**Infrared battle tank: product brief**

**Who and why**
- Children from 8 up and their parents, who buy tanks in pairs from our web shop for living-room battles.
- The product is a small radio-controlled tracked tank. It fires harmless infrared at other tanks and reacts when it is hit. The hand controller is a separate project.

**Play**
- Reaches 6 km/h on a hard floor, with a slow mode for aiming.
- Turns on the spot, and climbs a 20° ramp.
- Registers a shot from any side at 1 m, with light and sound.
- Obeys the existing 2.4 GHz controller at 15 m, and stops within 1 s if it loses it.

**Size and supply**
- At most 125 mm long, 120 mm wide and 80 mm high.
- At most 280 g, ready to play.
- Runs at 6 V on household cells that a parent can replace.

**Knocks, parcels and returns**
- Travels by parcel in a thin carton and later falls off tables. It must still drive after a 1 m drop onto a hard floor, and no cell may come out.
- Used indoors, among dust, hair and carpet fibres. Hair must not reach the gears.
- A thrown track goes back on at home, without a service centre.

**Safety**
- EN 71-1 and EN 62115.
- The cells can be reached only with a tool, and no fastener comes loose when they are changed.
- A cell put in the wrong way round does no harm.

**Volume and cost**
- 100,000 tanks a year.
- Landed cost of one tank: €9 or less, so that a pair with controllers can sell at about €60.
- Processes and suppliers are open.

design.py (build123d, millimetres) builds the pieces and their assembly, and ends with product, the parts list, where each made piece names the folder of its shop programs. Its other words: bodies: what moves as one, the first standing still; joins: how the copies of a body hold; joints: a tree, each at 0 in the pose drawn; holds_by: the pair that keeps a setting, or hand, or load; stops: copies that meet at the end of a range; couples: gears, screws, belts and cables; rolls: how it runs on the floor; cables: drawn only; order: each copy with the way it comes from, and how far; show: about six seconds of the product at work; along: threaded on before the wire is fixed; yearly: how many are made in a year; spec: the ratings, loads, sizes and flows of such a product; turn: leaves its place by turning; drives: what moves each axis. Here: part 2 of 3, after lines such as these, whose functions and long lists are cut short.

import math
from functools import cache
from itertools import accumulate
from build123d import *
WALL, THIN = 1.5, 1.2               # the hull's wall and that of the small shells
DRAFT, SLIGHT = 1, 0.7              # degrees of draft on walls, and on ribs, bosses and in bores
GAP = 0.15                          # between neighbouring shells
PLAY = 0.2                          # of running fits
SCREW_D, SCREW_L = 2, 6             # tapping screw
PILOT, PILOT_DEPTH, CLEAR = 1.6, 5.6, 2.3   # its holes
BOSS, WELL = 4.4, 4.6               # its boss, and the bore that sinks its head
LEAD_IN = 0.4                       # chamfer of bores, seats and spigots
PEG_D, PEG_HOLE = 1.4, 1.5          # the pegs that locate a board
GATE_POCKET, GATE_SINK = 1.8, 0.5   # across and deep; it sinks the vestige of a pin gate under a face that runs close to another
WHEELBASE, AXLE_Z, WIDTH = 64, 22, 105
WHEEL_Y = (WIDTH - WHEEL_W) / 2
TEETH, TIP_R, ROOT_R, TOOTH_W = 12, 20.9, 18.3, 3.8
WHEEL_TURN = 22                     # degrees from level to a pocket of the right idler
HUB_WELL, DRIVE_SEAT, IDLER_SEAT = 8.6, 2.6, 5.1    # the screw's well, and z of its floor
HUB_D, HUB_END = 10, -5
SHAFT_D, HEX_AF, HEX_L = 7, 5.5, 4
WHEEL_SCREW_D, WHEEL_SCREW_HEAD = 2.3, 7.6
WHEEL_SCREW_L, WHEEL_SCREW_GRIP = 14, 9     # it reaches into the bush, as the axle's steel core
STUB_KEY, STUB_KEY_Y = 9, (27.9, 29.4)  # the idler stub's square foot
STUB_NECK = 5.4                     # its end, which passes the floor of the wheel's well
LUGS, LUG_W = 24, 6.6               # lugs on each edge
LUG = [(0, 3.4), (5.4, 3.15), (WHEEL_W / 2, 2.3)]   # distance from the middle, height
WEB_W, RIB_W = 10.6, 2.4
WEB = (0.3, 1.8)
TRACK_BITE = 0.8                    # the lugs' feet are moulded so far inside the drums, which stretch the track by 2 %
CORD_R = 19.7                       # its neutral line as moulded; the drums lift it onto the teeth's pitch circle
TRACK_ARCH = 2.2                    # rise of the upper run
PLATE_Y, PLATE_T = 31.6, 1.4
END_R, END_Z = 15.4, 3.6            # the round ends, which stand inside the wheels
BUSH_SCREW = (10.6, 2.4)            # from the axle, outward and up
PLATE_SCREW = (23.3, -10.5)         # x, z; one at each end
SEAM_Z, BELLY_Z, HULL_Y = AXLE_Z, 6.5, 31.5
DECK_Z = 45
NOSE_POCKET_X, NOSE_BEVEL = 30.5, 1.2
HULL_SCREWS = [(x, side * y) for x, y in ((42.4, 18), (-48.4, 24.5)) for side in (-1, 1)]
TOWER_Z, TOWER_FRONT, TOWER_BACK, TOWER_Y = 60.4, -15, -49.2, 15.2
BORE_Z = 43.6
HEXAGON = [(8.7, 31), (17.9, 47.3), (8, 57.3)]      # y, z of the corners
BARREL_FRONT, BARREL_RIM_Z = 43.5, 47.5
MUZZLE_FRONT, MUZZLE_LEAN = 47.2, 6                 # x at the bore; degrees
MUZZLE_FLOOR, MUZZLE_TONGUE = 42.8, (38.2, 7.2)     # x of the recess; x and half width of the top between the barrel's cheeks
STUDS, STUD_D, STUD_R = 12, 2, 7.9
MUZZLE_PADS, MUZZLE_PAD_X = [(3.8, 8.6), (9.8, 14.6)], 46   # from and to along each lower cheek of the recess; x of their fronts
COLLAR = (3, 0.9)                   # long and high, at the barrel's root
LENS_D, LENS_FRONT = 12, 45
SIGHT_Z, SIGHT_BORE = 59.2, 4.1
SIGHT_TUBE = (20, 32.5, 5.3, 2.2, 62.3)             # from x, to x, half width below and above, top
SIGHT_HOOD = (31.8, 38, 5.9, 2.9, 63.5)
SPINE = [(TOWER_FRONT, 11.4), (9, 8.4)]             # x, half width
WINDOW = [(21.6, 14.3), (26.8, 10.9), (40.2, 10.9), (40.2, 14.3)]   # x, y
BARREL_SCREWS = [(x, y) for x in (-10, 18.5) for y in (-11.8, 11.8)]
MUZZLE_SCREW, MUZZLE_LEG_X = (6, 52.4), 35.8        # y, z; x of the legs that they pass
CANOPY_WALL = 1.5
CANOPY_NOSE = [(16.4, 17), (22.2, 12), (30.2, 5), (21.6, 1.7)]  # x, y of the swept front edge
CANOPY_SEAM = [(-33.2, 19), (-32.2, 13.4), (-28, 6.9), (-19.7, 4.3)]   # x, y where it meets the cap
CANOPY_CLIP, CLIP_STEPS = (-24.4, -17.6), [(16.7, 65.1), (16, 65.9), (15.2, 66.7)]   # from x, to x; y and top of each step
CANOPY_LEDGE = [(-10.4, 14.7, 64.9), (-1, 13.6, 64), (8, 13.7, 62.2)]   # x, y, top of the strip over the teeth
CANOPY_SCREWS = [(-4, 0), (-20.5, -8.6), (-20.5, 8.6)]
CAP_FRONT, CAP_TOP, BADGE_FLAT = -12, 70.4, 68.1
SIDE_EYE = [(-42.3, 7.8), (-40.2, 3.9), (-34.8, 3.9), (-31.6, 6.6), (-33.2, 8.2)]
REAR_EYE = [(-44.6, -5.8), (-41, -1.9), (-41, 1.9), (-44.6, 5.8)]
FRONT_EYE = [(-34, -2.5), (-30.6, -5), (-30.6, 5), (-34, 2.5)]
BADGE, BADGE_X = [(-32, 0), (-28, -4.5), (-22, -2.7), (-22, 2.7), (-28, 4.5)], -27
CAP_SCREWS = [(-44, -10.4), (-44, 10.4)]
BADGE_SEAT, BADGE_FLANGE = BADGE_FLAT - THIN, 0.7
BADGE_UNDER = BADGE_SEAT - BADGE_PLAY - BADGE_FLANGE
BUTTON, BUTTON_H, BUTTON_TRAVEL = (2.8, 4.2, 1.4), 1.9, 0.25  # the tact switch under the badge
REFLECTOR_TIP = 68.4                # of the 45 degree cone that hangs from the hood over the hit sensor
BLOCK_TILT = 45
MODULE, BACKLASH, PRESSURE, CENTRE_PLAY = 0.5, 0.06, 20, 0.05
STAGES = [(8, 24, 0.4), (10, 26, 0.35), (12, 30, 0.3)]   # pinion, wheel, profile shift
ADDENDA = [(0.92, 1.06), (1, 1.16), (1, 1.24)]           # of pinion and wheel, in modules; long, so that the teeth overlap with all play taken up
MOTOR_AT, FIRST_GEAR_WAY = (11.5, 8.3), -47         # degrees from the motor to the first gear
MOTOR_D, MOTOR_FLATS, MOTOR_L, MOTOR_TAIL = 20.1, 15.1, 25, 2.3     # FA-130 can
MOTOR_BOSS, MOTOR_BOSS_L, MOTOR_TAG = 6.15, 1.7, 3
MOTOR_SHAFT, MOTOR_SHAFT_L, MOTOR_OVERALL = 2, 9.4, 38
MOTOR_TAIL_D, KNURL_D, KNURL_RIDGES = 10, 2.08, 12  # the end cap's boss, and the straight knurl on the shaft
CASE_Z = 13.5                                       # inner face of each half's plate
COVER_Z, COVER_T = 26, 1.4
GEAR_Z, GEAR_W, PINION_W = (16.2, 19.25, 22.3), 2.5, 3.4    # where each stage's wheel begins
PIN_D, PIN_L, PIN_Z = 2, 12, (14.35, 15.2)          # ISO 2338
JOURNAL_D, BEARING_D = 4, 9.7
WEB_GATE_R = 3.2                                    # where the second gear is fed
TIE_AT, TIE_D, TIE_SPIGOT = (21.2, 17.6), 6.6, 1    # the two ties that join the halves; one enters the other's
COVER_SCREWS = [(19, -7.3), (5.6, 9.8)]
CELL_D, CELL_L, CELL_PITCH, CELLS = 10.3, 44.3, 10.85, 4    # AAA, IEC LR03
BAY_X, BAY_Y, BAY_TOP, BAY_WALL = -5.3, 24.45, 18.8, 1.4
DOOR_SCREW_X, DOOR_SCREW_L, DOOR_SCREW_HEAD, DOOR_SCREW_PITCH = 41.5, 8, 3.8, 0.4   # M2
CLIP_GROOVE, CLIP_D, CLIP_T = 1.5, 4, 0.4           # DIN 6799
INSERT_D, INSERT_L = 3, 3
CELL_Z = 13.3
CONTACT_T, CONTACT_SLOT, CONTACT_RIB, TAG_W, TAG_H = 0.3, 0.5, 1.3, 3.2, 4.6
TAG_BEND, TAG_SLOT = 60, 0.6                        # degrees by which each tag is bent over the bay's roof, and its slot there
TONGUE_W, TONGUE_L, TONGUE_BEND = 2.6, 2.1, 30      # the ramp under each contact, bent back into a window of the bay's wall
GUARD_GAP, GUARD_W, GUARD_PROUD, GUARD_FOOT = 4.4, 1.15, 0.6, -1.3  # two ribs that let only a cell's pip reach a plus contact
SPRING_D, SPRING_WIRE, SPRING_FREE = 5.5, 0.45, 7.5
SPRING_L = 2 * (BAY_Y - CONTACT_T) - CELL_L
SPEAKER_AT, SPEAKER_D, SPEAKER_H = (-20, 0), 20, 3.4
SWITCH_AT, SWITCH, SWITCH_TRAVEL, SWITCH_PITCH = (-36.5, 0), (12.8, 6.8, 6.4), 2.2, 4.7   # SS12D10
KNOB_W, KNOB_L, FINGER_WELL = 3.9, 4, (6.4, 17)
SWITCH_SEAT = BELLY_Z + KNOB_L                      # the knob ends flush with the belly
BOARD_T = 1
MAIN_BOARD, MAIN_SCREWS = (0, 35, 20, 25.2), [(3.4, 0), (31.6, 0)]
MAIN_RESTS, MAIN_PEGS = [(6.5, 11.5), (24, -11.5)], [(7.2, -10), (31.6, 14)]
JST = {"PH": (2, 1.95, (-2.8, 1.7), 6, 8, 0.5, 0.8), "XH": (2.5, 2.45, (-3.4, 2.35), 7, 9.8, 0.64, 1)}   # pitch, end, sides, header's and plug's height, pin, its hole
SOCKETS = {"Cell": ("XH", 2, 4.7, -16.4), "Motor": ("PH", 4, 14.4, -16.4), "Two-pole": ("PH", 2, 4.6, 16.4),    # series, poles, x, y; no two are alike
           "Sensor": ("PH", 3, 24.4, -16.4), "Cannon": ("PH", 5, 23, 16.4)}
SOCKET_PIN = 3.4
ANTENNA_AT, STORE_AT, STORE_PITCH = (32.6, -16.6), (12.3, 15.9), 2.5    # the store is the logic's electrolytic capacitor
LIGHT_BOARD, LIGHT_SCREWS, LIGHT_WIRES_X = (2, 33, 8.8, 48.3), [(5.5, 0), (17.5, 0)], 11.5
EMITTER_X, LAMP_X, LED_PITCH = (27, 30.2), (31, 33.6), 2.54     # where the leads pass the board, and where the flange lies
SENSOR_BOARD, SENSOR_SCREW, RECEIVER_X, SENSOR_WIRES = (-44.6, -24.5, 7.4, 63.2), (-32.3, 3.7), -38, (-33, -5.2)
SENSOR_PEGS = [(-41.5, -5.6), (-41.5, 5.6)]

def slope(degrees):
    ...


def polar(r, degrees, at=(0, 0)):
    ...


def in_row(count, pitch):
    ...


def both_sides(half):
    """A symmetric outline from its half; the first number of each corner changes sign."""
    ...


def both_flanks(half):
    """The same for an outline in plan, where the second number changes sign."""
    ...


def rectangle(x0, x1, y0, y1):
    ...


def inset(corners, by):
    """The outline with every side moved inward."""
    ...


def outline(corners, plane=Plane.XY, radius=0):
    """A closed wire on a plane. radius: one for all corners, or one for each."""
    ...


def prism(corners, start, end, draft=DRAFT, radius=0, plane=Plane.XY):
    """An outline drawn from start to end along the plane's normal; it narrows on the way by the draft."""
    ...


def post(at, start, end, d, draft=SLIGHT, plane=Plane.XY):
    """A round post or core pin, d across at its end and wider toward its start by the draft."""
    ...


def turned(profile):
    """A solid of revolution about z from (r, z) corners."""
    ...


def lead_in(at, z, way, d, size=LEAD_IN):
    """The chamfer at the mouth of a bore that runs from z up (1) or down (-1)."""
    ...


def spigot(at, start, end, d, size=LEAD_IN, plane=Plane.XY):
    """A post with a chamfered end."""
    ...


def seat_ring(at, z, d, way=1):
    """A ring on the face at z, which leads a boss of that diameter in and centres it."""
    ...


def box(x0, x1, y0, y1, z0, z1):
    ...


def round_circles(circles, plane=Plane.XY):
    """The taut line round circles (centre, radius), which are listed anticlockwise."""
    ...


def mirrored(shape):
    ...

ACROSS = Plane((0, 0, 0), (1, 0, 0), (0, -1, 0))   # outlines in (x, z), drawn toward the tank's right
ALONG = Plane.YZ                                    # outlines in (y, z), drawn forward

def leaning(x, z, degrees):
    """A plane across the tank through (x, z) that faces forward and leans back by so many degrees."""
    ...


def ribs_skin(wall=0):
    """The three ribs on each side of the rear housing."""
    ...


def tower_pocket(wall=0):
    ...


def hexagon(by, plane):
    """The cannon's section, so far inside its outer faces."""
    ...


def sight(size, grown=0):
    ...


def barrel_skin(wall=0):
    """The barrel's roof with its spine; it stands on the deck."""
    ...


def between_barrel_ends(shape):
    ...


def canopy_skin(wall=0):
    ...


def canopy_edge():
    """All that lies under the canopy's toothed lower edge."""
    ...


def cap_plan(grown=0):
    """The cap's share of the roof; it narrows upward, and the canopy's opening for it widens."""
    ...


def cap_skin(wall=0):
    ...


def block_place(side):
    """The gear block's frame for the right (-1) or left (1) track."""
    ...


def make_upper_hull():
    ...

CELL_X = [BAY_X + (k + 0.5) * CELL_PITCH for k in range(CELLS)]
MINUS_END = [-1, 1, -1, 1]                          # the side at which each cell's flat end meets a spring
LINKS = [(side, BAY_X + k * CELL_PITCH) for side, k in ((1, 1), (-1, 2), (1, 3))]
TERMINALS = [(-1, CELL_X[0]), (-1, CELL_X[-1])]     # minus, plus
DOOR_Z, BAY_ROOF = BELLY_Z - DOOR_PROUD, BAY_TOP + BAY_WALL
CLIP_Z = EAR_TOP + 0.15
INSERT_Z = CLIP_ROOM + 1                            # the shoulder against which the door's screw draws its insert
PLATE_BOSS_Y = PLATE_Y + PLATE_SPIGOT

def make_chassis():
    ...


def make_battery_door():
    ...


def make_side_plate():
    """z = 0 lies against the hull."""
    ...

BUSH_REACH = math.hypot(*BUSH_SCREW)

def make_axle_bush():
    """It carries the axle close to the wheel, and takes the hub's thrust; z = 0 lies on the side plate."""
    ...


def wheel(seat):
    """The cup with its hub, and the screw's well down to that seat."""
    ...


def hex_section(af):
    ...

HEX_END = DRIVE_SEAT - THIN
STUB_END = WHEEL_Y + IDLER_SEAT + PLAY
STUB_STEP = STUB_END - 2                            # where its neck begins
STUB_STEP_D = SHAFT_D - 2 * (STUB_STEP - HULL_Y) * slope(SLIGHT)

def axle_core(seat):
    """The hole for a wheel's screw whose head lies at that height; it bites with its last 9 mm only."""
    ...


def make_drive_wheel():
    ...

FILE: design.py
def make_idler_wheel():
    step = STUB_STEP - WHEEL_Y + 0.5
    with BuildPart() as part:
        add(wheel(IDLER_SEAT))
        add([post((0, 0), HUB_END, step, STUB_STEP_D + PLAY), post((0, 0), step, IDLER_SEAT + PLAY, STUB_NECK + 0.4, 0)], mode=Mode.SUBTRACT)
        add([lead_in((0, 0), HUB_END, 1, SHAFT_D), lead_in((0, 0), step, 1, STUB_NECK + 0.4, 0.3)], mode=Mode.SUBTRACT)
    return part.part


def make_idler_stub():
    """z is the distance from the tank's middle. The wheel's screw bottoms on its end, and leaves the wheel free."""
    r, neck = STUB_STEP_D / 2, STUB_NECK / 2
    with BuildPart() as stub:
        add(prism(rectangle(-STUB_KEY / 2, STUB_KEY / 2, -STUB_KEY / 2, STUB_KEY / 2), *STUB_KEY_Y, 0, 0.5))
        add(turned([(0, STUB_KEY_Y[1]), (SHAFT_D / 2, STUB_KEY_Y[1]), (SHAFT_D / 2, HULL_Y), (r, STUB_STEP - r + neck), (neck, STUB_STEP),
                    (neck, STUB_END - 0.3), (neck - 0.3, STUB_END), (0, STUB_END)]))
        add([*axle_core(STUB_END), post((0, 0), STUB_KEY_Y[0], STUB_END - WHEEL_SCREW_L - 0.6, 2.6)], mode=Mode.SUBTRACT)
    return stub.part


ARCH_R = ((WHEELBASE / 2) ** 2 + TRACK_ARCH**2) / (2 * TRACK_ARCH)     # from the arch's centre to either axle
ARCH = math.degrees(math.asin(WHEELBASE / 2 / ARCH_R))


def track_line(r, z):
    """The track's run, r from the axles."""
    front, rear = (WHEELBASE / 2, 0), (-WHEELBASE / 2, 0)
    a, b, c, d = [(*p, z) for p in (polar(r, -90, front), polar(r, 90 - ARCH, front), polar(r, 90 + ARCH, rear), polar(r, 270, rear))]
    return Wire([Edge.make_three_point_arc(a, (front[0] + r, 0, z), b), Edge.make_three_point_arc(b, (0, r + TRACK_ARCH, z), c),
                 Edge.make_three_point_arc(c, (rear[0] - r, 0, z), d), Edge.make_line(d, a)])


def lug_place(pitches):
    """A place at the drums' level, so many even pitches on from the track's front end; y points outward."""
    cord = track_line(CORD_R, 0)
    along = (math.pi / 2 * CORD_R / cord.length + pitches / LUGS) % 1
    return Location(Plane(cord @ along, -(cord % along), (0, 0, 1))) * Pos(0, ROOT_R - CORD_R)


def make_track():
    """z is across it. The wheels' teeth drive it by its lugs and guide it by the web's edges."""
    # At its free length, 252 on a path of 257: each run pulls with 1.9 N, and the drive adds or takes 0.8 at most.
    def band(high, wide):
        return Solid.extrude(Face(track_line(ROOT_R + high, -wide / 2), [track_line(ROOT_R + WEB[0], -wide / 2)]), (0, 0, wide))

    def lug(way):
        half, foot = LUG_W / 2, -TRACK_BITE
        return Solid.make_loft([outline(both_sides([(half - 1, foot + z * 0.012 - 0.04), (half - z * 0.015, foot + 1.6), (half - 0.15 - z * 0.015, high)]), Plane.XY.offset(way * z))
                                for z, high in LUG], ruled=True)

    first = WHEEL_TURN / (360 / TEETH)
    with BuildPart() as track:
        add([band(WEB[1], WEB_W), band(AXLE_Z - ROOT_R, RIB_W)])
        add([lug(way).moved(lug_place(first + k + (way < 0) / 2)) for way in (1, -1) for k in range(LUGS)])
    return track.part


# ================================================================ Gear block
CENTRES = [MODULE * (pinion + wheel_) / 2 + CENTRE_PLAY for pinion, wheel_, _ in STAGES]
FIRST_AT = polar(CENTRES[0], FIRST_GEAR_WAY, MOTOR_AT)
REACH = math.hypot(*FIRST_AT)
SECOND_AT = polar(CENTRES[2], math.degrees(math.atan2(FIRST_AT[1], FIRST_AT[0]) - math.acos((CENTRES[2] ** 2 + REACH**2 - CENTRES[1] ** 2) / (2 * CENTRES[2] * REACH))))
SHAFTS = [MOTOR_AT, FIRST_AT, SECOND_AT, (0, 0)]
PLATE_TOP = CASE_Z + WALL
SHAFT_END = CASE_Z + MOTOR_SHAFT_L
PINION_Z = (GEAR_Z[0] - 0.4, SHAFT_END + 0.9)


def gear_turns():
    """The angle of each shaft, motor first, at which all three stages mesh."""
    turns = [WHEEL_TURN + 360 / TEETH - BLOCK_TILT]
    for k in (2, 1, 0):
        (pinion, wheel_, _), (x0, y0), (x1, y1) = STAGES[k], SHAFTS[k + 1], SHAFTS[k]
        way = math.degrees(math.atan2(y1 - y0, x1 - x0))
        turns.insert(0, way + 180 + 180 / pinion + (way - turns[0]) * wheel_ / pinion)
    return turns


PINION, WHEEL = 0, 1


def gear(stage, which, start, end):
    """Involute spur teeth of a stage's pinion or wheel; the first lies on x."""
    teeth, shift = STAGES[stage][which], STAGES[stage][2] * (1 if which == PINION else -1)
    pitch, own, mate = MODULE * teeth / 2, ADDENDA[stage][which], ADDENDA[stage][1 - which]
    base, tip, root = pitch * math.cos(math.radians(PRESSURE)), pitch + MODULE * (own + shift), pitch - MODULE * (mate + 0.2 - shift)

    def half_tooth(r):
        def involute(angle):
            return math.tan(angle) - angle
        thick = MODULE * (math.pi / 2 + 2 * shift * slope(PRESSURE)) - BACKLASH / 2
        return math.degrees(thick / (2 * pitch) + involute(math.radians(PRESSURE)) - involute(math.acos(min(base / r, 1))))

    low = max(base, root + 0.05)
    flank, edges = (low, low + (tip - low) * 0.45, tip), []
    for k in range(teeth):
        def at(r, side, k=k):
            return (*polar(r, k * 360 / teeth + side * half_tooth(max(r, low))), start)
        edges += [Edge.make_line(at(root, -1), at(low, -1)), Edge.make_three_point_arc(*(at(r, -1) for r in flank)), Edge.make_line(at(tip, -1), at(tip, 1)),
                  Edge.make_three_point_arc(*(at(r, 1) for r in reversed(flank))), Edge.make_line(at(low, 1), at(root, 1)), Edge.make_line(at(root, 1), at(root, -1, k + 1))]
    return Solid.extrude(Face(Wire(edges)), (0, 0, end - start))


def make_pinion():
    """It is pressed over the knurl until the motor's shaft meets its floor, which has a vent."""
    with BuildPart() as pinion:
        add(gear(0, PINION, *PINION_Z))
        add([post((0, 0), 0, SHAFT_END, MOTOR_SHAFT - 0.02, 0), lead_in((0, 0), PINION_Z[0], 1, MOTOR_SHAFT - 0.02, 0.3), post((0, 0), 0, COVER_Z, 1, 0)], mode=Mode.SUBTRACT)
    return pinion.part


def compound_gear(stage):
    """The wheel of one stage with the pinion of the next."""
    z = GEAR_Z[stage]
    with BuildPart() as part:
        add(gear(stage, WHEEL, z, z + GEAR_W))
        add(gear(stage + 1, PINION, z + GEAR_W, z + GEAR_W + PINION_W))
        add([post((0, 0), 0, COVER_Z, PIN_D + 0.15, 0), lead_in((0, 0), z, 1, PIN_D + 0.15)], mode=Mode.SUBTRACT)
    return part.part


def make_first_gear():
    return compound_gear(0)


def make_second_gear():
    """Its gate is sunk, since the first gear's teeth pass close under it."""
    with BuildPart() as part:
        add(compound_gear(1))
        add(post((WEB_GATE_R, 0), GEAR_Z[1] - 1, GEAR_Z[1] + GATE_SINK, GATE_POCKET), mode=Mode.SUBTRACT)
    return part.part


def make_output_gear():
    """The last wheel, its two journals and the hexagon that keys the drive wheel."""
    z, end, shoulder = GEAR_Z[2], WHEEL_Y + HEX_END, COVER_Z - PLAY
    collar, step = SHAFT_D / 2 + 1.2, end - HEX_L - 0.2
    root, tip = [SHAFT_D / 2 + (HULL_Y - y) * slope(SLIGHT) for y in (shoulder, step)]
    with BuildPart() as part:
        add(gear(2, WHEEL, z, z + GEAR_W))
        add(turned([(0, z - 4), (JOURNAL_D / 2 - 0.3, z - 4), (JOURNAL_D / 2, z - 3.7), (JOURNAL_D / 2, z + 1), (collar, z + 1), (collar, shoulder),
                    (root, shoulder), (tip, step - LEAD_IN), (tip - LEAD_IN, step), (0, step)]))
        add(prism(hex_section(HEX_AF + 0.1), step - LEAD_IN, end, SLIGHT) & spigot((0, 0), step - 1, end, SHAFT_D, 1.1))
        seat = WHEEL_Y + DRIVE_SEAT
        add([*axle_core(seat), post((0, 0), z - 4, seat - WHEEL_SCREW_L - 0.6, 1.9)], mode=Mode.SUBTRACT)
    return part.part


def gear_room(grown, z):
    """The outline round the gears and the cover's two posts."""
    tips = [MODULE * (wheel_ + 2) / 2 + 0.4 for _, wheel_, _ in STAGES]
    circles = [((0, 0), tips[2]), (SECOND_AT, tips[1]), (COVER_SCREWS[0], BOSS / 2 + 0.25), (FIRST_AT, tips[0]), (MOTOR_AT, 3.6), (COVER_SCREWS[1], BOSS / 2 + 0.25)]
    return round_circles([(at, r + grown) for at, r in circles], Plane.XY.offset(z))


def can_line(grown, z, at=(0, 0)):
    """The motor's section: a circle with two flats."""
    r, flat = MOTOR_D / 2 + grown, MOTOR_FLATS / 2 + grown
    reach = math.sqrt(r * r - flat * flat)
    a, b, c, d, e, f = [(at[0] + x, at[1] + y, z) for x, y in ((reach, -flat), (r, 0), (reach, flat), (-reach, flat), (-r, 0), (-reach, -flat))]
    return Wire([Edge.make_three_point_arc(a, b, c), Edge.make_line(c, d), Edge.make_three_point_arc(d, e, f), Edge.make_line(f, a)])


TIE_SEAT, TIE_FLOOR = TIE_SPIGOT + WALL, PILOT_DEPTH - TIE_SPIGOT     # the floors of the two ties' wells


def make_gear_case():
    """One half: it cradles the front of one motor and the tail of the other, and carries that track's gears on its plate."""
    lean = CASE_Z * slope(SLIGHT)
    motors, ties = both_flanks([MOTOR_AT]), both_flanks([TIE_AT])
    with BuildPart() as case:
        add(Solid.extrude(Face(gear_room(THIN + 0.18, CASE_Z)), (0, 0, WALL)))
        add([Solid.extrude(Face(can_line(1.45, CASE_Z, at)), (0, 0, WALL)) for at in motors] + [post(at, CASE_Z, PLATE_TOP, TIE_D + 0.3, 0) for at in ties])
        # cradles, open at the outer flats for the motors' tags
        add([Solid.make_loft([can_line(1.35 - lean, 0, at), can_line(1.35, CASE_Z, at)], ruled=True) for at in motors])
        add([post(at, CASE_Z, 0, TIE_D - 0.1) for at in ties])
        add([Solid.make_loft([can_line(0.1 + lean, 0, at), can_line(0.1, CASE_Z, at)], ruled=True) for at in motors], mode=Mode.SUBTRACT)
        add(mirrored(prism(rectangle(MOTOR_AT[0] - 5, MOTOR_AT[0] + 5, MOTOR_AT[1] + 5, MOTOR_AT[1] + 12), 0, CASE_Z, SLIGHT)), mode=Mode.SUBTRACT)
        # one tie has a socket and sinks a screw's head; the other has a spigot, and takes the other half's screw
        add(spigot(ties[1], 0, -TIE_SPIGOT, BOSS, 0.3))
        add([post(ties[0], 0, TIE_SPIGOT + 0.1, BOSS + 0.1), lead_in(ties[0], 0, 1, BOSS + 0.1, 0.3)], mode=Mode.SUBTRACT)
        add([post(ties[0], PLATE_TOP, TIE_SEAT, WELL - 0.3), post(ties[0], 0, 4, CLEAR, 0), post(ties[1], PLATE_TOP, TIE_FLOOR, WELL - 0.5), post(ties[1], -2, 7, PILOT, 0)], mode=Mode.SUBTRACT)
        # the one motor's boss centres it; the other's tail has end play, so that the halves always close, and its shaft a hole
        add([post(motors[0], CASE_Z, PLATE_TOP, MOTOR_BOSS + 0.1, 0), lead_in(motors[0], CASE_Z, 1, MOTOR_BOSS + 0.1)], mode=Mode.SUBTRACT)
        add([post(motors[1], CASE_Z, MOTOR_L + MOTOR_TAIL + PLAY - CASE_Z, MOTOR_TAIL_D + 0.6, 0), post(motors[1], CASE_Z, PLATE_TOP, MOTOR_SHAFT + 1.2, 0)], mode=Mode.SUBTRACT)
        # blind seats of the two pins, whose other ends the cover holds; the output's greased inner bearing; the cover's posts
        for at, z, floor in zip(SHAFTS[1:], GEAR_Z, PIN_Z):
            add(post(at, PLATE_TOP - 0.5, z - PLAY, 4))
            add([post(at, floor, z, PIN_D - 0.02, 0), lead_in(at, z - PLAY, -1, PIN_D - 0.02, 0.3)], mode=Mode.SUBTRACT)
        add(post((0, 0), PLATE_TOP - 0.5, GEAR_Z[2] - PLAY, JOURNAL_D + 2.5))
        add([post((0, 0), CASE_Z - 1, GEAR_Z[2], JOURNAL_D + PLAY), lead_in((0, 0), GEAR_Z[2] - PLAY, -1, JOURNAL_D + PLAY, 0.3)], mode=Mode.SUBTRACT)
        add([spigot(at, PLATE_TOP - 0.5, COVER_Z, BOSS - 0.2, 0.3) for at in COVER_SCREWS])
        add([post(at, COVER_Z, PLATE_TOP + 1, PILOT - 0.2) for at in COVER_SCREWS], mode=Mode.SUBTRACT)
    return case.part


def cover_skin(wall=0):
    top = COVER_Z + COVER_T - wall * COVER_T / THIN
    return Solid.make_loft([gear_room(THIN - wall + 0.18, PLATE_TOP - bool(wall)), gear_room(THIN - wall, top)], ruled=True)


def make_gear_cover():
    with BuildPart() as cover:
        add(cover_skin())
        add(cover_skin(THIN), mode=Mode.SUBTRACT)
        # the output's greased outer bearing; its shoulder lies against the hull's wall and its neck in the seam
        add([post((0, 0), COVER_Z + 0.5, HULL_Y - WALL - 0.3, BEARING_D + 1.6), post((0, 0), COVER_Z + 0.5, HULL_Y - 0.1, BEARING_D - 0.04)])
        add([post((0, 0), COVER_Z - 1, HULL_Y, SHAFT_D + PLAY), lead_in((0, 0), COVER_Z, 1, SHAFT_D + PLAY + 0.1)], mode=Mode.SUBTRACT)
        for at, z, floor in zip(SHAFTS[1:], GEAR_Z, PIN_Z):
            mouth = z + GEAR_W + PINION_W + PLAY
            add([post(at, COVER_Z + 0.5, mouth, 4), post(at, COVER_Z + 0.5, floor + PIN_L + 1.1, 4, 0)])
            add([post(at, z, floor + PIN_L + 0.15, PIN_D + 0.05, 0), lead_in(at, mouth, 1, PIN_D + 0.05)], mode=Mode.SUBTRACT)
        # it is centred on the case's two posts
        add([seat_ring(at, COVER_Z, BOSS - 0.3, -1) for at in COVER_SCREWS])
        add([post(at, COVER_Z - 1, HULL_Y, CLEAR, 0) for at in COVER_SCREWS], mode=Mode.SUBTRACT)
    return cover.part


# ================================================================ Cannon
def sight_channel(grown=0):
    """The arch in which the emitter lies, open below and at the front."""
    r = SIGHT_BORE / 2 + grown
    section = both_sides([(r + 0.15, 53), (r, SIGHT_Z + r)])
    return prism(section, SIGHT_TUBE[0] + 1.5 - grown, SIGHT_HOOD[1] + 2, 0, [0, r - 0.05, r - 0.05, 0], ALONG)


def barrel_step():
    """Over the nose pocket the barrel's rim rises, and the muzzle's skirt lies under it."""
    return prism([(NOSE_POCKET_X - 0.4, 40), (NOSE_POCKET_X, BARREL_RIM_Z), (60, BARREL_RIM_Z), (60, 40)], -40, 40, 0, plane=ACROSS)


def barrel_collar():
    """The raised band where the barrel leaves the rear housing."""
    (y1, z1), (y2, z2), (long, high) = *HEXAGON[1:], COLLAR
    section = [(y1 - 0.5 + high, DECK_Z), (y1 - 0.6 + high, z1 + 1), (y2 + high * 0.6, z2 + high * 0.8)]
    band = prism(both_sides(section), TOWER_FRONT - 1, TOWER_FRONT + long + 1, 0, [0, 3, 0, 0, 3, 0], ALONG)
    return between_barrel_ends(band).split(leaning(TOWER_FRONT + long, DECK_Z, DRAFT), Keep.BOTTOM)


def tongue_notch():
    x, half = MUZZLE_TONGUE
    return box(x - 0.05, 50, -half - GAP, half + GAP, 54, 60)


@cache
def make_barrel():
    inside = barrel_skin(THIN / 2)
    y, z = MUZZLE_SCREW
    with BuildPart() as barrel:
        hood = sight(SIGHT_HOOD)
        add([between_barrel_ends(barrel_skin()), barrel_collar(), sight(SIGHT_TUBE), hood.chamfer(0.6, None, [edge for edge in hood.edges() if edge.bounding_box().size.X < 1 and edge.center().Z > HEXAGON[2][1]])])
        add([barrel_skin(THIN), sight_channel(), barrel_step(), tongue_notch()], mode=Mode.SUBTRACT)
        add(mirrored(prism(WINDOW, 48, 58, 0, 0.6)), mode=Mode.SUBTRACT)
        add([post(at, 60, DECK_Z, BOSS) & inside for at in BARREL_SCREWS])
        add([post(at, DECK_Z, DECK_Z + PILOT_DEPTH - 0.4, PILOT - 0.1) for at in BARREL_SCREWS], mode=Mode.SUBTRACT)
        seat = LIGHT_BOARD[3] + BOARD_T
        add([post(at, 60, seat, BOSS - 0.2) & inside for at in LIGHT_SCREWS])
        add([post(at, seat, seat + deep, PILOT - 0.15) for at, deep in zip(LIGHT_SCREWS, (9, 6.6))], mode=Mode.SUBTRACT)
        add(seat_ring(CANOPY_SCREWS[0], TOWER_Z, BOSS - 0.2))
        add(post(CANOPY_SCREWS[0], 55, 62, CLEAR, 0), mode=Mode.SUBTRACT)
        # two slotted legs, to which the muzzle is screwed
        add(mirrored(prism(rectangle(MUZZLE_LEG_X - 1.33, MUZZLE_LEG_X + 0.03, y - 3, y + 3), 57, z - 2.2, SLIGHT) & inside))
        slot = prism(rectangle(y - CLEAR / 2, y + CLEAR / 2, z - 4, z + CLEAR / 2), MUZZLE_LEG_X - 2, MUZZLE_LEG_X + 1, 0, [0, 0, 1.1, 1.1], ALONG)
        add(mirrored(slot), mode=Mode.SUBTRACT)
    return barrel.part


MUZZLE_BACK = BARREL_FRONT + 0.1        # the back of its frame
MUZZLE_PLATE = MUZZLE_FLOOR - THIN      # the back of its floor


def make_muzzle():
    def face(by, back=0):
        tilted = leaning(MUZZLE_FRONT - back, BORE_Z, MUZZLE_LEAN)
        return hexagon(by, Plane(tilted.from_local_coords((0, -BORE_Z)), tilted.x_dir, tilted.z_dir))

    x, half = MUZZLE_TONGUE
    top = HEXAGON[2][1]
    with BuildPart() as muzzle:
        add(Solid.make_loft([hexagon(0, ALONG.offset(MUZZLE_BACK)), face(0.2, 0.9), face(1)], ruled=True))
        add(Solid.make_loft([hexagon(2, ALONG.offset(MUZZLE_PLATE)), hexagon(1.9, ALONG.offset(MUZZLE_BACK))], ruled=True))
        # the skirt under the barrel, and the tongue between its cheeks
        skirt = Solid.make_loft([hexagon(0.2, ALONG.offset(NOSE_POCKET_X + 0.6)), hexagon(0.05, ALONG.offset(MUZZLE_BACK))], ruled=True)
        hollow = Solid.make_loft([hexagon(1.2, ALONG.offset(NOSE_POCKET_X)), hexagon(1.35, ALONG.offset(MUZZLE_PLATE))], ruled=True)
        rim = Plane((MUZZLE_BACK, 0, BARREL_RIM_Z - 0.1), (0, 1, 0), (-slope(DRAFT), 0, 1))
        add((skirt - hollow).split(rim, Keep.BOTTOM))
        tongue = prism(rectangle(-half, half, top - 1.3, top - 0.02), MUZZLE_BACK, x, SLIGHT, plane=ALONG)
        add([tongue, box(MUZZLE_PLATE, MUZZLE_BACK, -half + 0.1, half - 0.1, top - 2.4, top - 1)])
        add(prism([(x + 1, top - 0.5), (x + 1, top - 0.1), (MUZZLE_BACK, top + 0.7), (MUZZLE_BACK + 1.2, top - 0.5)], -half + 1.5, half - 1.5, 0, plane=ACROSS))
        add(Solid.make_loft([hexagon(3.3, ALONG.offset(MUZZLE_FLOOR)), face(2.2, -0.2)], ruled=True), mode=Mode.SUBTRACT)
        # two pads on each lower cheek of the recess
        cheek = Plane((0, *HEXAGON[0]), Vector(0, *HEXAGON[1]) - Vector(0, *HEXAGON[0]), (1, 0, 0))
        add([pad for ends in MUZZLE_PADS for pad in mirrored(prism(rectangle(*ends, 1.4, 3.8), MUZZLE_FLOOR - 0.2, MUZZLE_PAD_X, 8, plane=cheek))])
        stud = turned([(0, -0.5), (STUD_D / 2, -0.5), (STUD_D / 2, 0.4), (STUD_D / 2 - 0.4, 0.9), (0, 0.9)])
        add([stud.moved(Location(ALONG.offset(MUZZLE_FLOOR)) * Pos(*polar(STUD_R, (k + 0.5) * 360 / STUDS, (0, BORE_Z)))) for k in range(STUDS)])
        add(post((0, BORE_Z), MUZZLE_PLATE - 1, MUZZLE_FLOOR + 1, LENS_D + 0.1, 0, ALONG), mode=Mode.SUBTRACT)
        add(mirrored(post(MUZZLE_SCREW, MUZZLE_PLATE + 0.5, MUZZLE_LEG_X, BOSS - 0.2, plane=ALONG)))
        add(mirrored(post(MUZZLE_SCREW, MUZZLE_LEG_X, MUZZLE_LEG_X + PILOT_DEPTH, PILOT, 0, ALONG)), mode=Mode.SUBTRACT)
    return muzzle.part


def make_lens():
    """Two rings round a small dome; z = 0 is the face of its flange that lies against the muzzle."""
    r, front = LENS_D / 2, LENS_FRONT - MUZZLE_PLATE
    with BuildPart() as lens:
        with BuildSketch(Plane.XZ):
            with BuildLine():
                Polyline((2.5, front - 1.1), (2.7, front - 0.2), (3.7, front - 0.2), (3.9, front - 1.1), (4.7, front - 1.1), (4.9, front), (r - 0.3, front), (r - 0.05, front - 0.4),
                         (r, 0), (r + 1, 0), (r + 1, -1.1), (r - 1.2, -1.1), (r - 1.3, front - 2.3), (0, front - 2.3), (0, front - 0.3))
                RadiusArc((0, front - 0.3), (2.5, front - 1.1), 4.31)
            make_face()
        revolve(axis=Axis.Z)
    return lens.part


def make_left_window():
    """A pane flush with the barrel's cheek, and a flange that is glued behind it."""
    with BuildPart() as window:
        add((barrel_skin() - barrel_skin(THIN + 0.5)) & prism(inset(WINDOW, 0.08), 47, 58, 0, 0.55))
        add((barrel_skin(THIN) - barrel_skin(THIN + 1)) & prism(inset(WINDOW, -0.6), 46.6, 58, 0, 1))
    return window.part


def make_right_window():
    with BuildPart() as window:
        add(make_left_window().mirror(Plane.XZ))
    return window.part


def under_canopy():
    """What the canopy's lower edge follows."""
    return [canopy_edge(), ribs_skin(-GAP), barrel_skin(-GAP).split(leaning(SPINE[1][0] + 1, 50, 0)), sight(SIGHT_TUBE, GAP)]


def canopy_notches():
    return [cap_plan(GAP), prism(both_flanks([(40, 17), *CANOPY_NOSE]), 48, 70, -SLIGHT)]


def canopy_ledge():
    """The raised strip from which the three teeth hang."""
    sections = [outline([(y - 3.4, 56), (y + 0.4, 56), (y, top - 1.1), (y - 1.1, top), (y - 3.4, top)], Plane((x + lean * top, 0, 0), (0, 1, 0), (1, 0, lean)))
                for (x, y, top), lean in zip(CANOPY_LEDGE, (-slope(3), 0, slope(3)))]
    return Solid.make_loft(sections)


@cache
def make_canopy():
    with BuildPart() as canopy:
        add(canopy_skin())
        for y, top in CLIP_STEPS:       # the ribbed clip over each front rib
            add(mirrored(prism(rectangle(*CANOPY_CLIP, y - 3, y), top - 4, top, 4, 0.4)))
        add(mirrored(canopy_ledge()))
        add(canopy_skin(CANOPY_WALL), mode=Mode.SUBTRACT)
        for shape in under_canopy() + canopy_notches():
            add(shape, mode=Mode.SUBTRACT)
        add([post(at, 70, TOWER_Z, BOSS - 0.2) & canopy_skin(CANOPY_WALL / 2) for at in CANOPY_SCREWS])
        add([post(at, TOWER_Z, TOWER_Z + PILOT_DEPTH - 0.2, PILOT, 0) for at in CANOPY_SCREWS], mode=Mode.SUBTRACT)
    return canopy.part


def cap_eyes():
    """Four openings. A level shot passes over their sills to the hit sensor's dome or to the cone above it; the legs between them are of PC that passes infrared."""
    return [*mirrored(prism(SIDE_EYE, 64, 72, -DRAFT, [0.7, 1.6, 1.6, 1.2, 1.2])), prism(REAR_EYE, 64, 72, -DRAFT, [0.6, 1.4, 1.4, 0.6]), prism(FRONT_EYE, 64, 72, -DRAFT, 0.8)]

@cache
def make_sensor_cap():
    with BuildPart() as cap:
        add(cap_skin())
        add(cap_skin(THIN), mode=Mode.SUBTRACT)
        add(cap_plan(), mode=Mode.INTERSECT)
        add(ribs_skin(-GAP) - tower_pocket(-GAP), mode=Mode.SUBTRACT)
        add([*cap_eyes(), prism(inset(BADGE, -PLAY), 65, 72, 0, 0.5 + PLAY)], mode=Mode.SUBTRACT)
        # the cone, coated with aluminium, turns a level shot from any side down the hit sensor's axis
        add(post((RECEIVER_X, 0), CAP_TOP - THIN / 2, REFLECTOR_TIP, 0.5, 45))
        # a foot under the front of the badge's frame takes a push there to the hull
        front, half = CANOPY_SEAM[-1]
        add(prism(rectangle(front - 1.3, front - 0.15, -half + 0.4, half - 0.4), BADGE_SEAT + 0.2, TOWER_Z, SLIGHT))
        add([post(at, 70, TOWER_Z, BOSS - 0.2) & cap_skin(THIN / 2) for at in CAP_SCREWS])
        add([post(at, TOWER_Z, TOWER_Z + PILOT_DEPTH - 0.6, PILOT, 0) for at in CAP_SCREWS], mode=Mode.SUBTRACT)
    return cap.part


def make_badge():
    """The button that pairs the tank and starts a game. It lies on the tact switch, and its flange keeps it in the cap."""
    top, under = BADGE_FLAT + 0.3, BADGE_UNDER
    with BuildPart() as badge:
        add(prism(BADGE, under, top, 0, 0.5))
        chamfer(badge.faces().sort_by(Axis.Z)[-1].edges(), 0.3)
        add(prism(inset(BADGE, -0.8), under, under + BADGE_FLANGE, 0, 1.2).split(ALONG.offset(BADGE[1][0] - 1)))
        long, wide, _ = BUTTON
        add(prism(rectangle(BADGE_X - long / 2 - 0.4, BADGE_X + long / 2 + 0.4, -wide / 2 - 0.4, wide / 2 + 0.4), under, SENSOR_BOARD[3] + BOARD_T + BUTTON_H, 0, 0.5), mode=Mode.SUBTRACT)
        with Locations((BADGE_X, 0, top + 5.7)):
            Sphere(6, mode=Mode.SUBTRACT)
    return badge.part


# ================================================================ Contacts and boards
CONTACT_LOW, CONTACT_HIGH = -3.1, BAY_TOP - CELL_Z - 0.05


def contact_outline(cells):
    """A flat contact, as (x, y, corner radius); the origin lies level with the cells' axes. Each cell has a tongue below it, and a slot for a guard rib on each side."""
    half, low, high, tip = (cells * CELL_PITCH - CONTACT_RIB) / 2 - 0.05, CONTACT_LOW, CONTACT_HIGH, CONTACT_LOW - TONGUE_L
    tongues = in_row(cells, CELL_PITCH)
    slots = sorted((x + dx for x in tongues for dx in in_row(2, GUARD_GAP + GUARD_W) if x + dx > 0), reverse=True)
    a, b, floor = TONGUE_W / 2, GUARD_W / 2 + 0.1, GUARD_FOOT - 0.1
    below = [corner for x in tongues for corner in ((x - a, low, 0.15), (x - a, tip, 0.4), (x + a, tip, 0.4), (x + a, low, 0.15)) if corner[0] > 0]
    above = [corner for x in slots for corner in ((x + b, high, 0.3), (x + b, floor, 0.15), (x - b, floor, 0.15), (x - b, high, 0.3))]
    right = [*below, (half, low, 0.6), (half, high, 0.6), *above, (TAG_W / 2, high, 0.15), (TAG_W / 2, high + TAG_H, 1)]
    return right + [(-x, y, r) for x, y, r in reversed(right)]


TAG_HOLE = (0, BAY_TOP - CELL_Z + TAG_H - 1.7, 1)     # x, y, diameter
TAG_ROOT = BAY_ROOF - CELL_Z - CONTACT_T              # where the bend begins; its inner radius is one thickness
TAG_AXIS = Axis((0, TAG_ROOT, 2 * CONTACT_T), (1, 0, 0))
TAG_ALLOWANCE = math.radians(TAG_BEND) * 1.5 * CONTACT_T
TAG_SET = Pos(TAG_AXIS.position) * Rot(TAG_BEND, 0, 0) * Pos(-TAG_AXIS.position) * Pos(0, -TAG_ALLOWANCE)
TONGUE_ROOT = CONTACT_LOW - 0.2
TONGUE_AXIS = Axis((0, TONGUE_ROOT, -CONTACT_T), (1, 0, 0))
TONGUE_ALLOWANCE = math.radians(TONGUE_BEND) * 1.5 * CONTACT_T
TONGUE_SET = Pos(TONGUE_AXIS.position) * Rot(TONGUE_BEND, 0, 0) * Pos(-TONGUE_AXIS.position) * Pos(0, TONGUE_ALLOWANCE)


def contact_blank(cells, holes=()):
    corners = contact_outline(cells)
    with BuildPart() as blank:
        extrude(Face(outline([c[:2] for c in corners], radius=[c[2] for c in corners])), CONTACT_T, dir=(0, 0, 1))
        for x, y, d in holes:
            add(post((x, y), 0, CONTACT_T, d, 0), mode=Mode.SUBTRACT)
    return blank.part


def contact(blank):
    """As fitted: the tag is bent over the bay's roof, and each tongue back into its window, as a ramp for the cell's pip."""
    with BuildPart() as plate:
        add(blank.split(Plane.XZ.offset(-TAG_ROOT)).split(Plane.XZ.offset(-TONGUE_ROOT), Keep.BOTTOM))
        ends = plate.faces().filter_by(Axis.Y).group_by(Axis.Y)
        revolve(ends[-1], TAG_AXIS, TAG_BEND)
        add(blank.split(Plane.XZ.offset(-TAG_ROOT - TAG_ALLOWANCE), Keep.BOTTOM).moved(TAG_SET))
        revolve(ends[0], TONGUE_AXIS, TONGUE_BEND)
        add([tongue.moved(TONGUE_SET) for tongue in (blank & box(-20, 20, -10, TONGUE_ROOT - TONGUE_ALLOWANCE, -1, 1)).solids()])
    return plate.part


def make_link_plate():
    return contact(contact_blank(2))


def make_terminal_plate():
    return contact(contact_blank(1, [TAG_HOLE]))


def make_cell_spring():
    with BuildPart() as spring:
        with BuildSketch():
            Circle(SPRING_D / 2)
            Circle(SPRING_D / 2 - SPRING_WIRE, mode=Mode.SUBTRACT)
        extrude(amount=SPRING_L)
    return spring.part


BOARD_CORNER, BOARD_HOLE, LEAD_HOLE = 1.5, 2.2, 0.8
LIGHT_WIRES = [(LIGHT_WIRES_X, y) for y in in_row(5, 2.4)]
SENSOR_PADS = [(SENSOR_WIRES[0] - 0.8 + x, SENSOR_WIRES[1]) for x in in_row(3, 2.2)]


STORE_PADS = [(STORE_AT[0], STORE_AT[1] + y) for y in in_row(2, STORE_PITCH)]


def poles_of(name):
    """Where a socket's pins stand, from the rear one to the front one."""
    series, poles, x, y = SOCKETS[name]
    return [(x + dx, y) for dx in in_row(poles, JST[series][0])]


def board(size, *holes):
    """holes: (diameter, places)."""
    x0, x1, half, _ = size
    with BuildPart() as part:
        with BuildSketch():
            with Locations(((x0 + x1) / 2, 0)):
                RectangleRounded(x1 - x0, 2 * half, BOARD_CORNER)
            for d, places in holes:
                with Locations(*places):
                    Circle(d / 2, mode=Mode.SUBTRACT)
        extrude(amount=BOARD_T)
    return part.part


def make_main_board():
    pins = [(JST[series][-1], poles_of(name)) for name, (series, *_) in SOCKETS.items()]
    return board(MAIN_BOARD, (BOARD_HOLE, MAIN_SCREWS), (PEG_HOLE, MAIN_PEGS), (LEAD_HOLE, [ANTENNA_AT, *STORE_PADS]), *pins)


def make_light_board():
    return board(LIGHT_BOARD, (BOARD_HOLE, LIGHT_SCREWS), (LEAD_HOLE, [*LIGHT_WIRES, *((x, y) for x in (EMITTER_X[0], LAMP_X[0]) for y in in_row(2, LED_PITCH))]))


def make_sensor_board():
    return board(SENSOR_BOARD, (BOARD_HOLE, [SENSOR_SCREW]), (PEG_HOLE, SENSOR_PEGS), (LEAD_HOLE, SENSOR_PADS))


# ================================================================ Bought parts
def cross_recess(top, size):
    return [prism(rectangle(-a, a, -b, b), top + 0.1, top - size * 0.45, 8) for a, b in ((size / 2, 0.25), (0.25, size / 2))]


def tapping_screw(d, length, washer=0):
    head, high = 0.95 * d, 0.83 * d
    rim = [(washer / 2, 0), (washer / 2, 0.45), (head, 0.55)] if washer else [(head, 0)]
    with BuildPart() as screw:
        add(turned([(0, -length), (0.1 * d, -length), (d / 2, 0.8 * d - length), (d / 2, 0), *rim, (head, 0.48 * d), (0.65 * d, high), (0, high)]))
        add(cross_recess(high, 1.1 * d), mode=Mode.SUBTRACT)
    return screw.part


def make_screw():
    return tapping_screw(SCREW_D, SCREW_L)


def make_wheel_screw():
    return tapping_screw(WHEEL_SCREW_D, WHEEL_SCREW_L, WHEEL_SCREW_HEAD)


GROOVE_Z = (DOOR_Z - CLIP_Z, DOOR_Z - CLIP_Z - CLIP_T - 0.05)     # below the top of the door screw's head


def make_door_screw():
    """A clip in its groove keeps it in the door, so that undoing it lifts the door's end."""
    r, head, neck, (upper, lower) = SCREW_D / 2, DOOR_SCREW_HEAD / 2, CLIP_GROOVE / 2, GROOVE_Z
    with BuildPart() as screw:
        add(turned([(0, -DOOR_SCREW_L), (r - 0.25, -DOOR_SCREW_L), (r, 0.25 - DOOR_SCREW_L), (r, lower), (neck, lower), (neck, upper), (r, upper),
                    (r, r - head - 0.15), (head, -0.15), (head, 0), (0, 0)]))
        add(cross_recess(0, SCREW_D), mode=Mode.SUBTRACT)
    return screw.part


def make_door_clip():
    with BuildPart() as clip:
        with BuildSketch():
            Circle(CLIP_D / 2)
            Circle(CLIP_GROOVE / 2, mode=Mode.SUBTRACT)
            Polygon((0, 0.6), (0, -0.6), (CLIP_D / 2, -0.9), (CLIP_D / 2, 0.9), align=None, mode=Mode.SUBTRACT)
        extrude(amount=CLIP_T)
    return clip.part


def make_door_insert():
    with BuildPart() as insert:
        add(post((0, 0), 0, -INSERT_L, INSERT_D, 0))
        add(post((0, 0), 0, -INSERT_L, SCREW_D, 0), mode=Mode.SUBTRACT)
    return insert.part


def make_gear_pin():
    with BuildPart() as pin:
        Cylinder(PIN_D / 2, PIN_L, align=(Align.CENTER, Align.CENTER, Align.MIN))
        chamfer(pin.edges().filter_by(GeomType.CIRCLE), 0.2)
    return pin.part


TAG_Z, TAG_TIP = 1.6 - MOTOR_L, MOTOR_FLATS / 2 + 2.6      # the motor's two solder tags


def make_motor_can():
    """z = 0 is its front face."""
    with BuildPart() as can:
        add(Solid.extrude(Face(can_line(0, 0)), (0, 0, -MOTOR_L)))
        add([post((0, 0), 0, MOTOR_BOSS_L, MOTOR_BOSS, 0), post((0, 0), -MOTOR_L, -MOTOR_L - MOTOR_TAIL, MOTOR_TAIL_D, 0)])
        add([box(x - 0.8, x + 0.8, MOTOR_FLATS / 2 - 0.5, TAG_TIP, TAG_Z - 0.15, TAG_Z + 0.15) for x in (-MOTOR_TAG, MOTOR_TAG)])
        add([post((0, 0), -1.5, 3 - MOTOR_L, 13.6, 0), post((0, 0), 2, -MOTOR_L - MOTOR_TAIL, MOTOR_SHAFT + 0.06, 0)], mode=Mode.SUBTRACT)
    return can.part


def make_motor_rotor():
    r, front, rear = MOTOR_SHAFT / 2, MOTOR_SHAFT_L, MOTOR_SHAFT_L - MOTOR_OVERALL
    with BuildPart() as rotor:
        add(turned([(0, rear), (r, rear), (r, 3.1 - MOTOR_L), (2.2, 3.1 - MOTOR_L), (2.2, -17), (6.4, -17), (6.4, -4), (1.8, -4), (1.8, -1.6), (r, -1.6),
                    (r, front - 0.3), (r - 0.3, front), (0, front)]))
        with PolarLocations(0, KNURL_RIDGES):
            add(prism([(r - 0.05, -0.1), (KNURL_D / 2, 0), (r - 0.05, 0.1)], front - 5, front - 1, 0))
    return rotor.part


def make_motor_capacitor():
    """A ceramic disc across the motor's tags, in the motor's frame."""
    y = MOTOR_FLATS / 2 + 1.1
    with BuildPart() as capacitor:
        add(post((0, TAG_Z + 5), -y - 1, -y + 1, 4.4, 0, ACROSS))
        for way in (-1, 1):
            add(prism([(way * x, TAG_Z + z) for x, z in ((MOTOR_TAG - 0.3, 0.15), (MOTOR_TAG + 0.3, 0.15), (1.4, 4), (0.8, 4))], -y - 0.25, -y + 0.25, 0, plane=ACROSS))
    return capacitor.part


def make_cell():
    r = CELL_D / 2
    with BuildPart() as cell:
        add(turned([(0, 0), (r - 0.4, 0), (r, 0.5), (r, CELL_L - 1.7), (r - 0.4, CELL_L - 1.2), (1.85, CELL_L - 1.2), (1.85, CELL_L), (0, CELL_L)]))
    return cell.part


def make_speaker():
    """It faces down."""
    r = SPEAKER_D / 2
    with BuildPart() as speaker:
        add(turned([(0, 0.5), (r - 1.5, 0.5), (r - 1.5, 0), (r, 0), (r, 2.2), (5, 2.2), (5, SPEAKER_H), (0, SPEAKER_H)]))
        add([box(6, 8.5, y - 0.9, y + 0.9, 2, 2.6) for y in (-2, 2)])    # solder pads
    return speaker.part


def make_switch_body():
    """It stands in its pocket with the pins up; z = 0 is its face."""
    long, wide, high = SWITCH
    reach, half = SWITCH_TRAVEL / 2, KNOB_W / 2 + 0.2
    with BuildPart() as body:
        add(box(-long / 2, long / 2, -wide / 2, wide / 2, 0, high))
        add([box(x - 0.4, x + 0.4, -0.6, 0.6, high, high + 6) for x in in_row(3, SWITCH_PITCH)])
        add([box(-4 - reach, 4 + reach, -2.75, 2.75, 0.4, 3.2), box(-half - reach, half + reach, -half, half, 0, 1)], mode=Mode.SUBTRACT)
    return body.part


def make_switch_slider():
    half = KNOB_W / 2
    with BuildPart() as slider:
        add([box(-4, 4, -2.7, 2.7, 0.45, 3.15), box(-half, half, -half, half, -KNOB_L, 1)])
    return slider.part


def diode(d, length, lead_x, flange_x, z):
    """A leaded diode that points forward, its leads bent through the light board."""
    board_z = LIGHT_BOARD[3]
    end = board_z - 0.8 if z > board_z else board_z + BOARD_T + 0.8
    with BuildPart() as part:
        with BuildSketch(Plane.XY.offset(z)):
            with BuildLine():
                Polyline((flange_x + length - d / 2, d / 2), (flange_x + 1, d / 2), (flange_x + 1, d / 2 + 0.4), (flange_x, d / 2 + 0.4), (flange_x, 0), (flange_x + length, 0))
                RadiusArc((flange_x + length, 0), (flange_x + length - d / 2, d / 2), -d / 2)
            make_face()
        revolve(axis=Axis((0, 0, z), (1, 0, 0)))
        for y in in_row(2, LED_PITCH):
            add([box(lead_x - 0.25, flange_x + 0.5, y - 0.25, y + 0.25, z - 0.25, z + 0.25), box(lead_x - 0.25, lead_x + 0.25, y - 0.25, y + 0.25, min(z, end), max(z, end))])
    return part.part


def make_emitter():
    return diode(3, 5.2, *EMITTER_X, SIGHT_Z)


def make_flash_lamp():
    return diode(5, 8.6, *LAMP_X, BORE_Z)


def make_receiver():
    """Surface-mounted, looking up."""
    with BuildPart() as receiver:
        add(box(-2, 2, -2.5, 2.5, 0, 2.4))
        add(Solid.make_sphere(1.7, Plane.XY.offset(2.3), 0, 90))
        add([box(-3.3, 3.3, y - 0.25, y + 0.25, 0, 0.2) for y in in_row(2, LED_PITCH)])
    return receiver.part


def make_button_body():
    long, wide, high = BUTTON
    with BuildPart() as body:
        add([box(-long / 2, long / 2, -wide / 2, wide / 2, 0, high), *(box(x - 0.3, x + 0.3, -wide / 2 - 0.2, wide / 2 + 0.2, 0, 0.2) for x in in_row(2, 1.6))])
        add([post((0, 0), 0.6 - BUTTON_TRAVEL, high - 0.3, 2.2, 0), post((0, 0), 0.6, high, 1.7, 0)], mode=Mode.SUBTRACT)
    return body.part


def make_button_plunger():
    with BuildPart() as plunger:
        add([post((0, 0), 0.6, BUTTON[2] - 0.3, 2.1, 0), post((0, 0), 0.6, BUTTON_H, 1.6, 0)])
    return plunger.part


def socket(name):
    """JST top-entry header; the slot in one wall keys the plug."""
    series, poles, *_ = SOCKETS[name]
    pitch, end, (back, front), high, _, pin, _ = JST[series]
    half = (poles - 1) * pitch / 2 + end
    with BuildPart() as header:
        add(box(-half, half, back, front, 0, high))
        add([box(0.5 - half, half - 0.5, back + 0.5, front - 0.5, 1.5, high), box(-0.6, 0.6, 0, front, 2.5, high)], mode=Mode.SUBTRACT)
        add([box(x - pin / 2, x + pin / 2, -pin / 2, pin / 2, -SOCKET_PIN, 1) for x in in_row(poles, pitch)])
    return header.part


def plug(name):
    """It is 0.04 tight between its header's walls."""
    series, poles, *_ = SOCKETS[name]
    pitch, end, (back, front), high, top, *_ = JST[series]
    half = (poles - 1) * pitch / 2 + end
    with BuildPart() as housing:
        add([box(0.55 - half, half - 0.55, back + 0.48, front - 0.48, 1.5, high + 1), box(-0.5, 0.5, 0, front - 0.05, 2.7, high + 1), box(-half, half, back, front, high + 0.6, top)])
    return housing.part


# ================================================================ Places
SIDES = {"right": -1, "left": 1}
TURNS = gear_turns()
DOWN = Rot(180, 0, 0)       # a screw with its head down


def track_place(side, x=0, y=WHEEL_Y):
    """At axle height on the right (-1) or left (1), z outward."""
    return Location(Plane((x, side * y, AXLE_Z), (-side, 0, 0), (0, side, 0)))


def shaft_place(side, shaft, z=0):
    return block_place(side) * Pos(*SHAFTS[shaft], z) * Rot(0, 0, TURNS[shaft])


def motor_place(side):
    return block_place(side) * Pos(*MOTOR_AT, CASE_Z)


def bay_place(side, x, out=0):
    """On the bay's right (-1) or left (1) end wall, level with the cells' axes, z into the bay."""
    return Location(Plane((x, side * (BAY_Y - out), CELL_Z), (side, 0, 0), (0, -side, 0)))


def socket_place(name):
    *_, x, y = SOCKETS[name]
    return Pos(x, y, MAIN_BOARD[3] + BOARD_T) * Rot(0, 0, 180 * (y < 0))


SWITCH_PLACE = Pos(*SWITCH_AT, SWITCH_SEAT) * Rot(0, 0, -90)
DRIVE_WHEELS = [shaft_place(side, 3, WHEEL_Y) for side in SIDES.values()]
IDLERS = [track_place(side, WHEELBASE / 2) * Rot(0, 0, WHEEL_TURN) for side in SIDES.values()]
BUSHES = [track_place(side, y=PLATE_Y + END_Z + THIN) * Pos(way * WHEELBASE / 2, 0) * Rot(0, 0, math.degrees(math.atan2(BUSH_SCREW[1], way * BUSH_SCREW[0])))
          for side in SIDES.values() for way in (-1, 1)]
BUTTON_PLACE = Pos(BADGE_X, 0, SENSOR_BOARD[3] + BOARD_T)

if __name__ == "__main__":
    screw, wheel_screw, bush, pin = make_screw(), make_wheel_screw(), make_axle_bush(), make_gear_pin()
    case, cover, can, rotor, capacitor = make_gear_case(), make_gear_cover(), make_motor_can(), make_motor_rotor(), make_motor_capacitor()
    pinion, first_gear, second_gear, output_gear = make_pinion(), make_first_gear(), make_second_gear(), make_output_gear()
    drive_wheel, idler_wheel, stub, track, side_plate = make_drive_wheel(), make_idler_wheel(), make_idler_stub(), make_track(), make_side_plate()
    link, terminal, spring, cell = make_link_plate(), make_terminal_plate(), make_cell_spring(), make_cell()
    sides = SIDES.values()
    assembly = Compound(children=[
        Location() * make_chassis(),  # Chassis-1
        Location() * make_upper_hull(),  # Upper hull-1
        *[Pos(*at, SEAM_Z - WALL) * DOWN * screw for at in HULL_SCREWS],  # Hull screw
        Location() * make_battery_door(),  # Battery door-1
        Pos(DOOR_SCREW_X, 0, DOOR_Z) * DOWN * make_door_screw(),  # Door screw-1
        Pos(DOOR_SCREW_X, 0, CLIP_Z) * Rot(0, 0, 180) * make_door_clip(),  # Door clip-1
        Pos(DOOR_SCREW_X, 0, INSERT_Z + INSERT_L) * make_door_insert(),  # Door insert-1
        *[track_place(side, y=PLATE_Y) * side_plate for side in sides],  # Side plate
        *[track_place(side, y=PLATE_BOSS_Y + PLATE_T) * Pos(way * PLATE_SCREW[0], PLATE_SCREW[1]) * screw for side in sides for way in (-1, 1)],  # Plate screw
        *[place * bush for place in BUSHES],  # Axle bush
        *[place * Pos(BUSH_REACH, 0, -THIN) * DOWN * screw for place in BUSHES],  # Bush screw
        *[place * drive_wheel for place in DRIVE_WHEELS],  # Drive wheel
        *[place * idler_wheel for place in IDLERS],  # Idler wheel
        *[place * Pos(0, 0, z) * wheel_screw for places, z in ((DRIVE_WHEELS, DRIVE_SEAT), (IDLERS, IDLER_SEAT + PLAY)) for place in places],  # Wheel screw
        *[track_place(side, WHEELBASE / 2, 0) * stub for side in sides],  # Idler stub
        *[track_place(side) * track for side in sides],  # Track
        *[block_place(side) * case for side in sides],  # Gear case
        *[block_place(side) * Pos(*TIE_AT, TIE_SEAT) * screw for side in sides],  # Case screw
        *[block_place(side) * cover for side in sides],  # Gear cover
        *[block_place(side) * Pos(*at, COVER_Z + COVER_T) * screw for side in sides for at in COVER_SCREWS],  # Cover screw
        *[motor_place(side) * can for side in sides],  # Motor can
        *[shaft_place(side, 0, CASE_Z) * rotor for side in sides],  # Motor rotor
        *[motor_place(side) * capacitor for side in sides],  # Motor capacitor
        *[shaft_place(side, 0) * pinion for side in sides],  # Pinion
        *[shaft_place(side, 1) * first_gear for side in sides],  # First gear
        *[shaft_place(side, 2) * second_gear for side in sides],  # Second gear
        *[shaft_place(side, 3) * output_gear for side in sides],  # Output gear
        *[shaft_place(side, k + 1, PIN_Z[k]) * pin for side in sides for k in (0, 1)],  # Gear pin
        *[bay_place(side, x) * link for side, x in LINKS],  # Link plate
        *[bay_place(side, x) * terminal for side, x in TERMINALS],  # Terminal plate
        *[bay_place(side, x, CONTACT_T) * spring for side, x in zip(MINUS_END, CELL_X)],  # Cell spring
        *[bay_place(side, x, CONTACT_T + SPRING_L) * cell for side, x in zip(MINUS_END, CELL_X)],  # Cell
        SWITCH_PLACE * make_switch_body(),  # Switch body-1
        SWITCH_PLACE * Pos(SWITCH_TRAVEL / 2, 0) * make_switch_slider(),  # Switch slider-1
        Pos(*SPEAKER_AT, BELLY_Z + WALL) * Rot(0, 0, 90) * make_speaker(),  # Speaker-1
        Pos(0, 0, MAIN_BOARD[3]) * make_main_board(),  # Main board-1
        *[Pos(*at, MAIN_BOARD[3] + BOARD_T) * screw for at in MAIN_SCREWS],  # Board screw
        socket_place("Cell") * socket("Cell"),  # Cell socket-1
        socket_place("Cell") * plug("Cell"),  # Cell plug-1
        socket_place("Motor") * socket("Motor"),  # Motor socket-1
        socket_place("Motor") * plug("Motor"),  # Motor plug-1
        socket_place("Two-pole") * socket("Two-pole"),  # Two-pole socket-1
        socket_place("Two-pole") * plug("Two-pole"),  # Two-pole plug-1
        socket_place("Sensor") * socket("Sensor"),  # Sensor socket-1
        socket_place("Sensor") * plug("Sensor"),  # Sensor plug-1
        socket_place("Cannon") * socket("Cannon"),  # Cannon socket-1
        socket_place("Cannon") * plug("Cannon"),  # Cannon plug-1
        Location() * make_barrel(),  # Barrel-1
        *[Pos(*at, DECK_Z - WALL) * DOWN * screw for at in BARREL_SCREWS],  # Barrel screw
        Location() * make_muzzle(),  # Muzzle-1
        *[Pos(MUZZLE_LEG_X - 1.3, side * MUZZLE_SCREW[0], MUZZLE_SCREW[1]) * Rot(0, -90, 0) * screw for side in sides],  # Muzzle screw
        Pos(MUZZLE_PLATE, 0, BORE_Z) * Rot(0, 90, 0) * make_lens(),  # Lens-1
        Location() * make_left_window(),  # Left window-1
        Location() * make_right_window(),  # Right window-1
        Pos(0, 0, LIGHT_BOARD[3]) * make_light_board(),  # Light board-1
        *[Pos(*at, LIGHT_BOARD[3]) * DOWN * screw for at in LIGHT_SCREWS],  # Light board screw
        Location() * make_emitter(),  # Infrared emitter-1
        Location() * make_flash_lamp(),  # Flash lamp-1
        Location() * make_canopy(),  # Canopy-1
        *[Pos(*at, TOWER_Z - wall) * DOWN * screw for at, wall in zip(CANOPY_SCREWS, (THIN, WALL, WALL))],  # Canopy screw
        Location() * make_sensor_cap(),  # Sensor cap-1
        *[Pos(*at, TOWER_Z - WALL) * DOWN * screw for at in CAP_SCREWS],  # Cap screw
        Location() * make_badge(),  # Badge-1
        Pos(0, 0, SENSOR_BOARD[3]) * make_sensor_board(),  # Sensor board-1
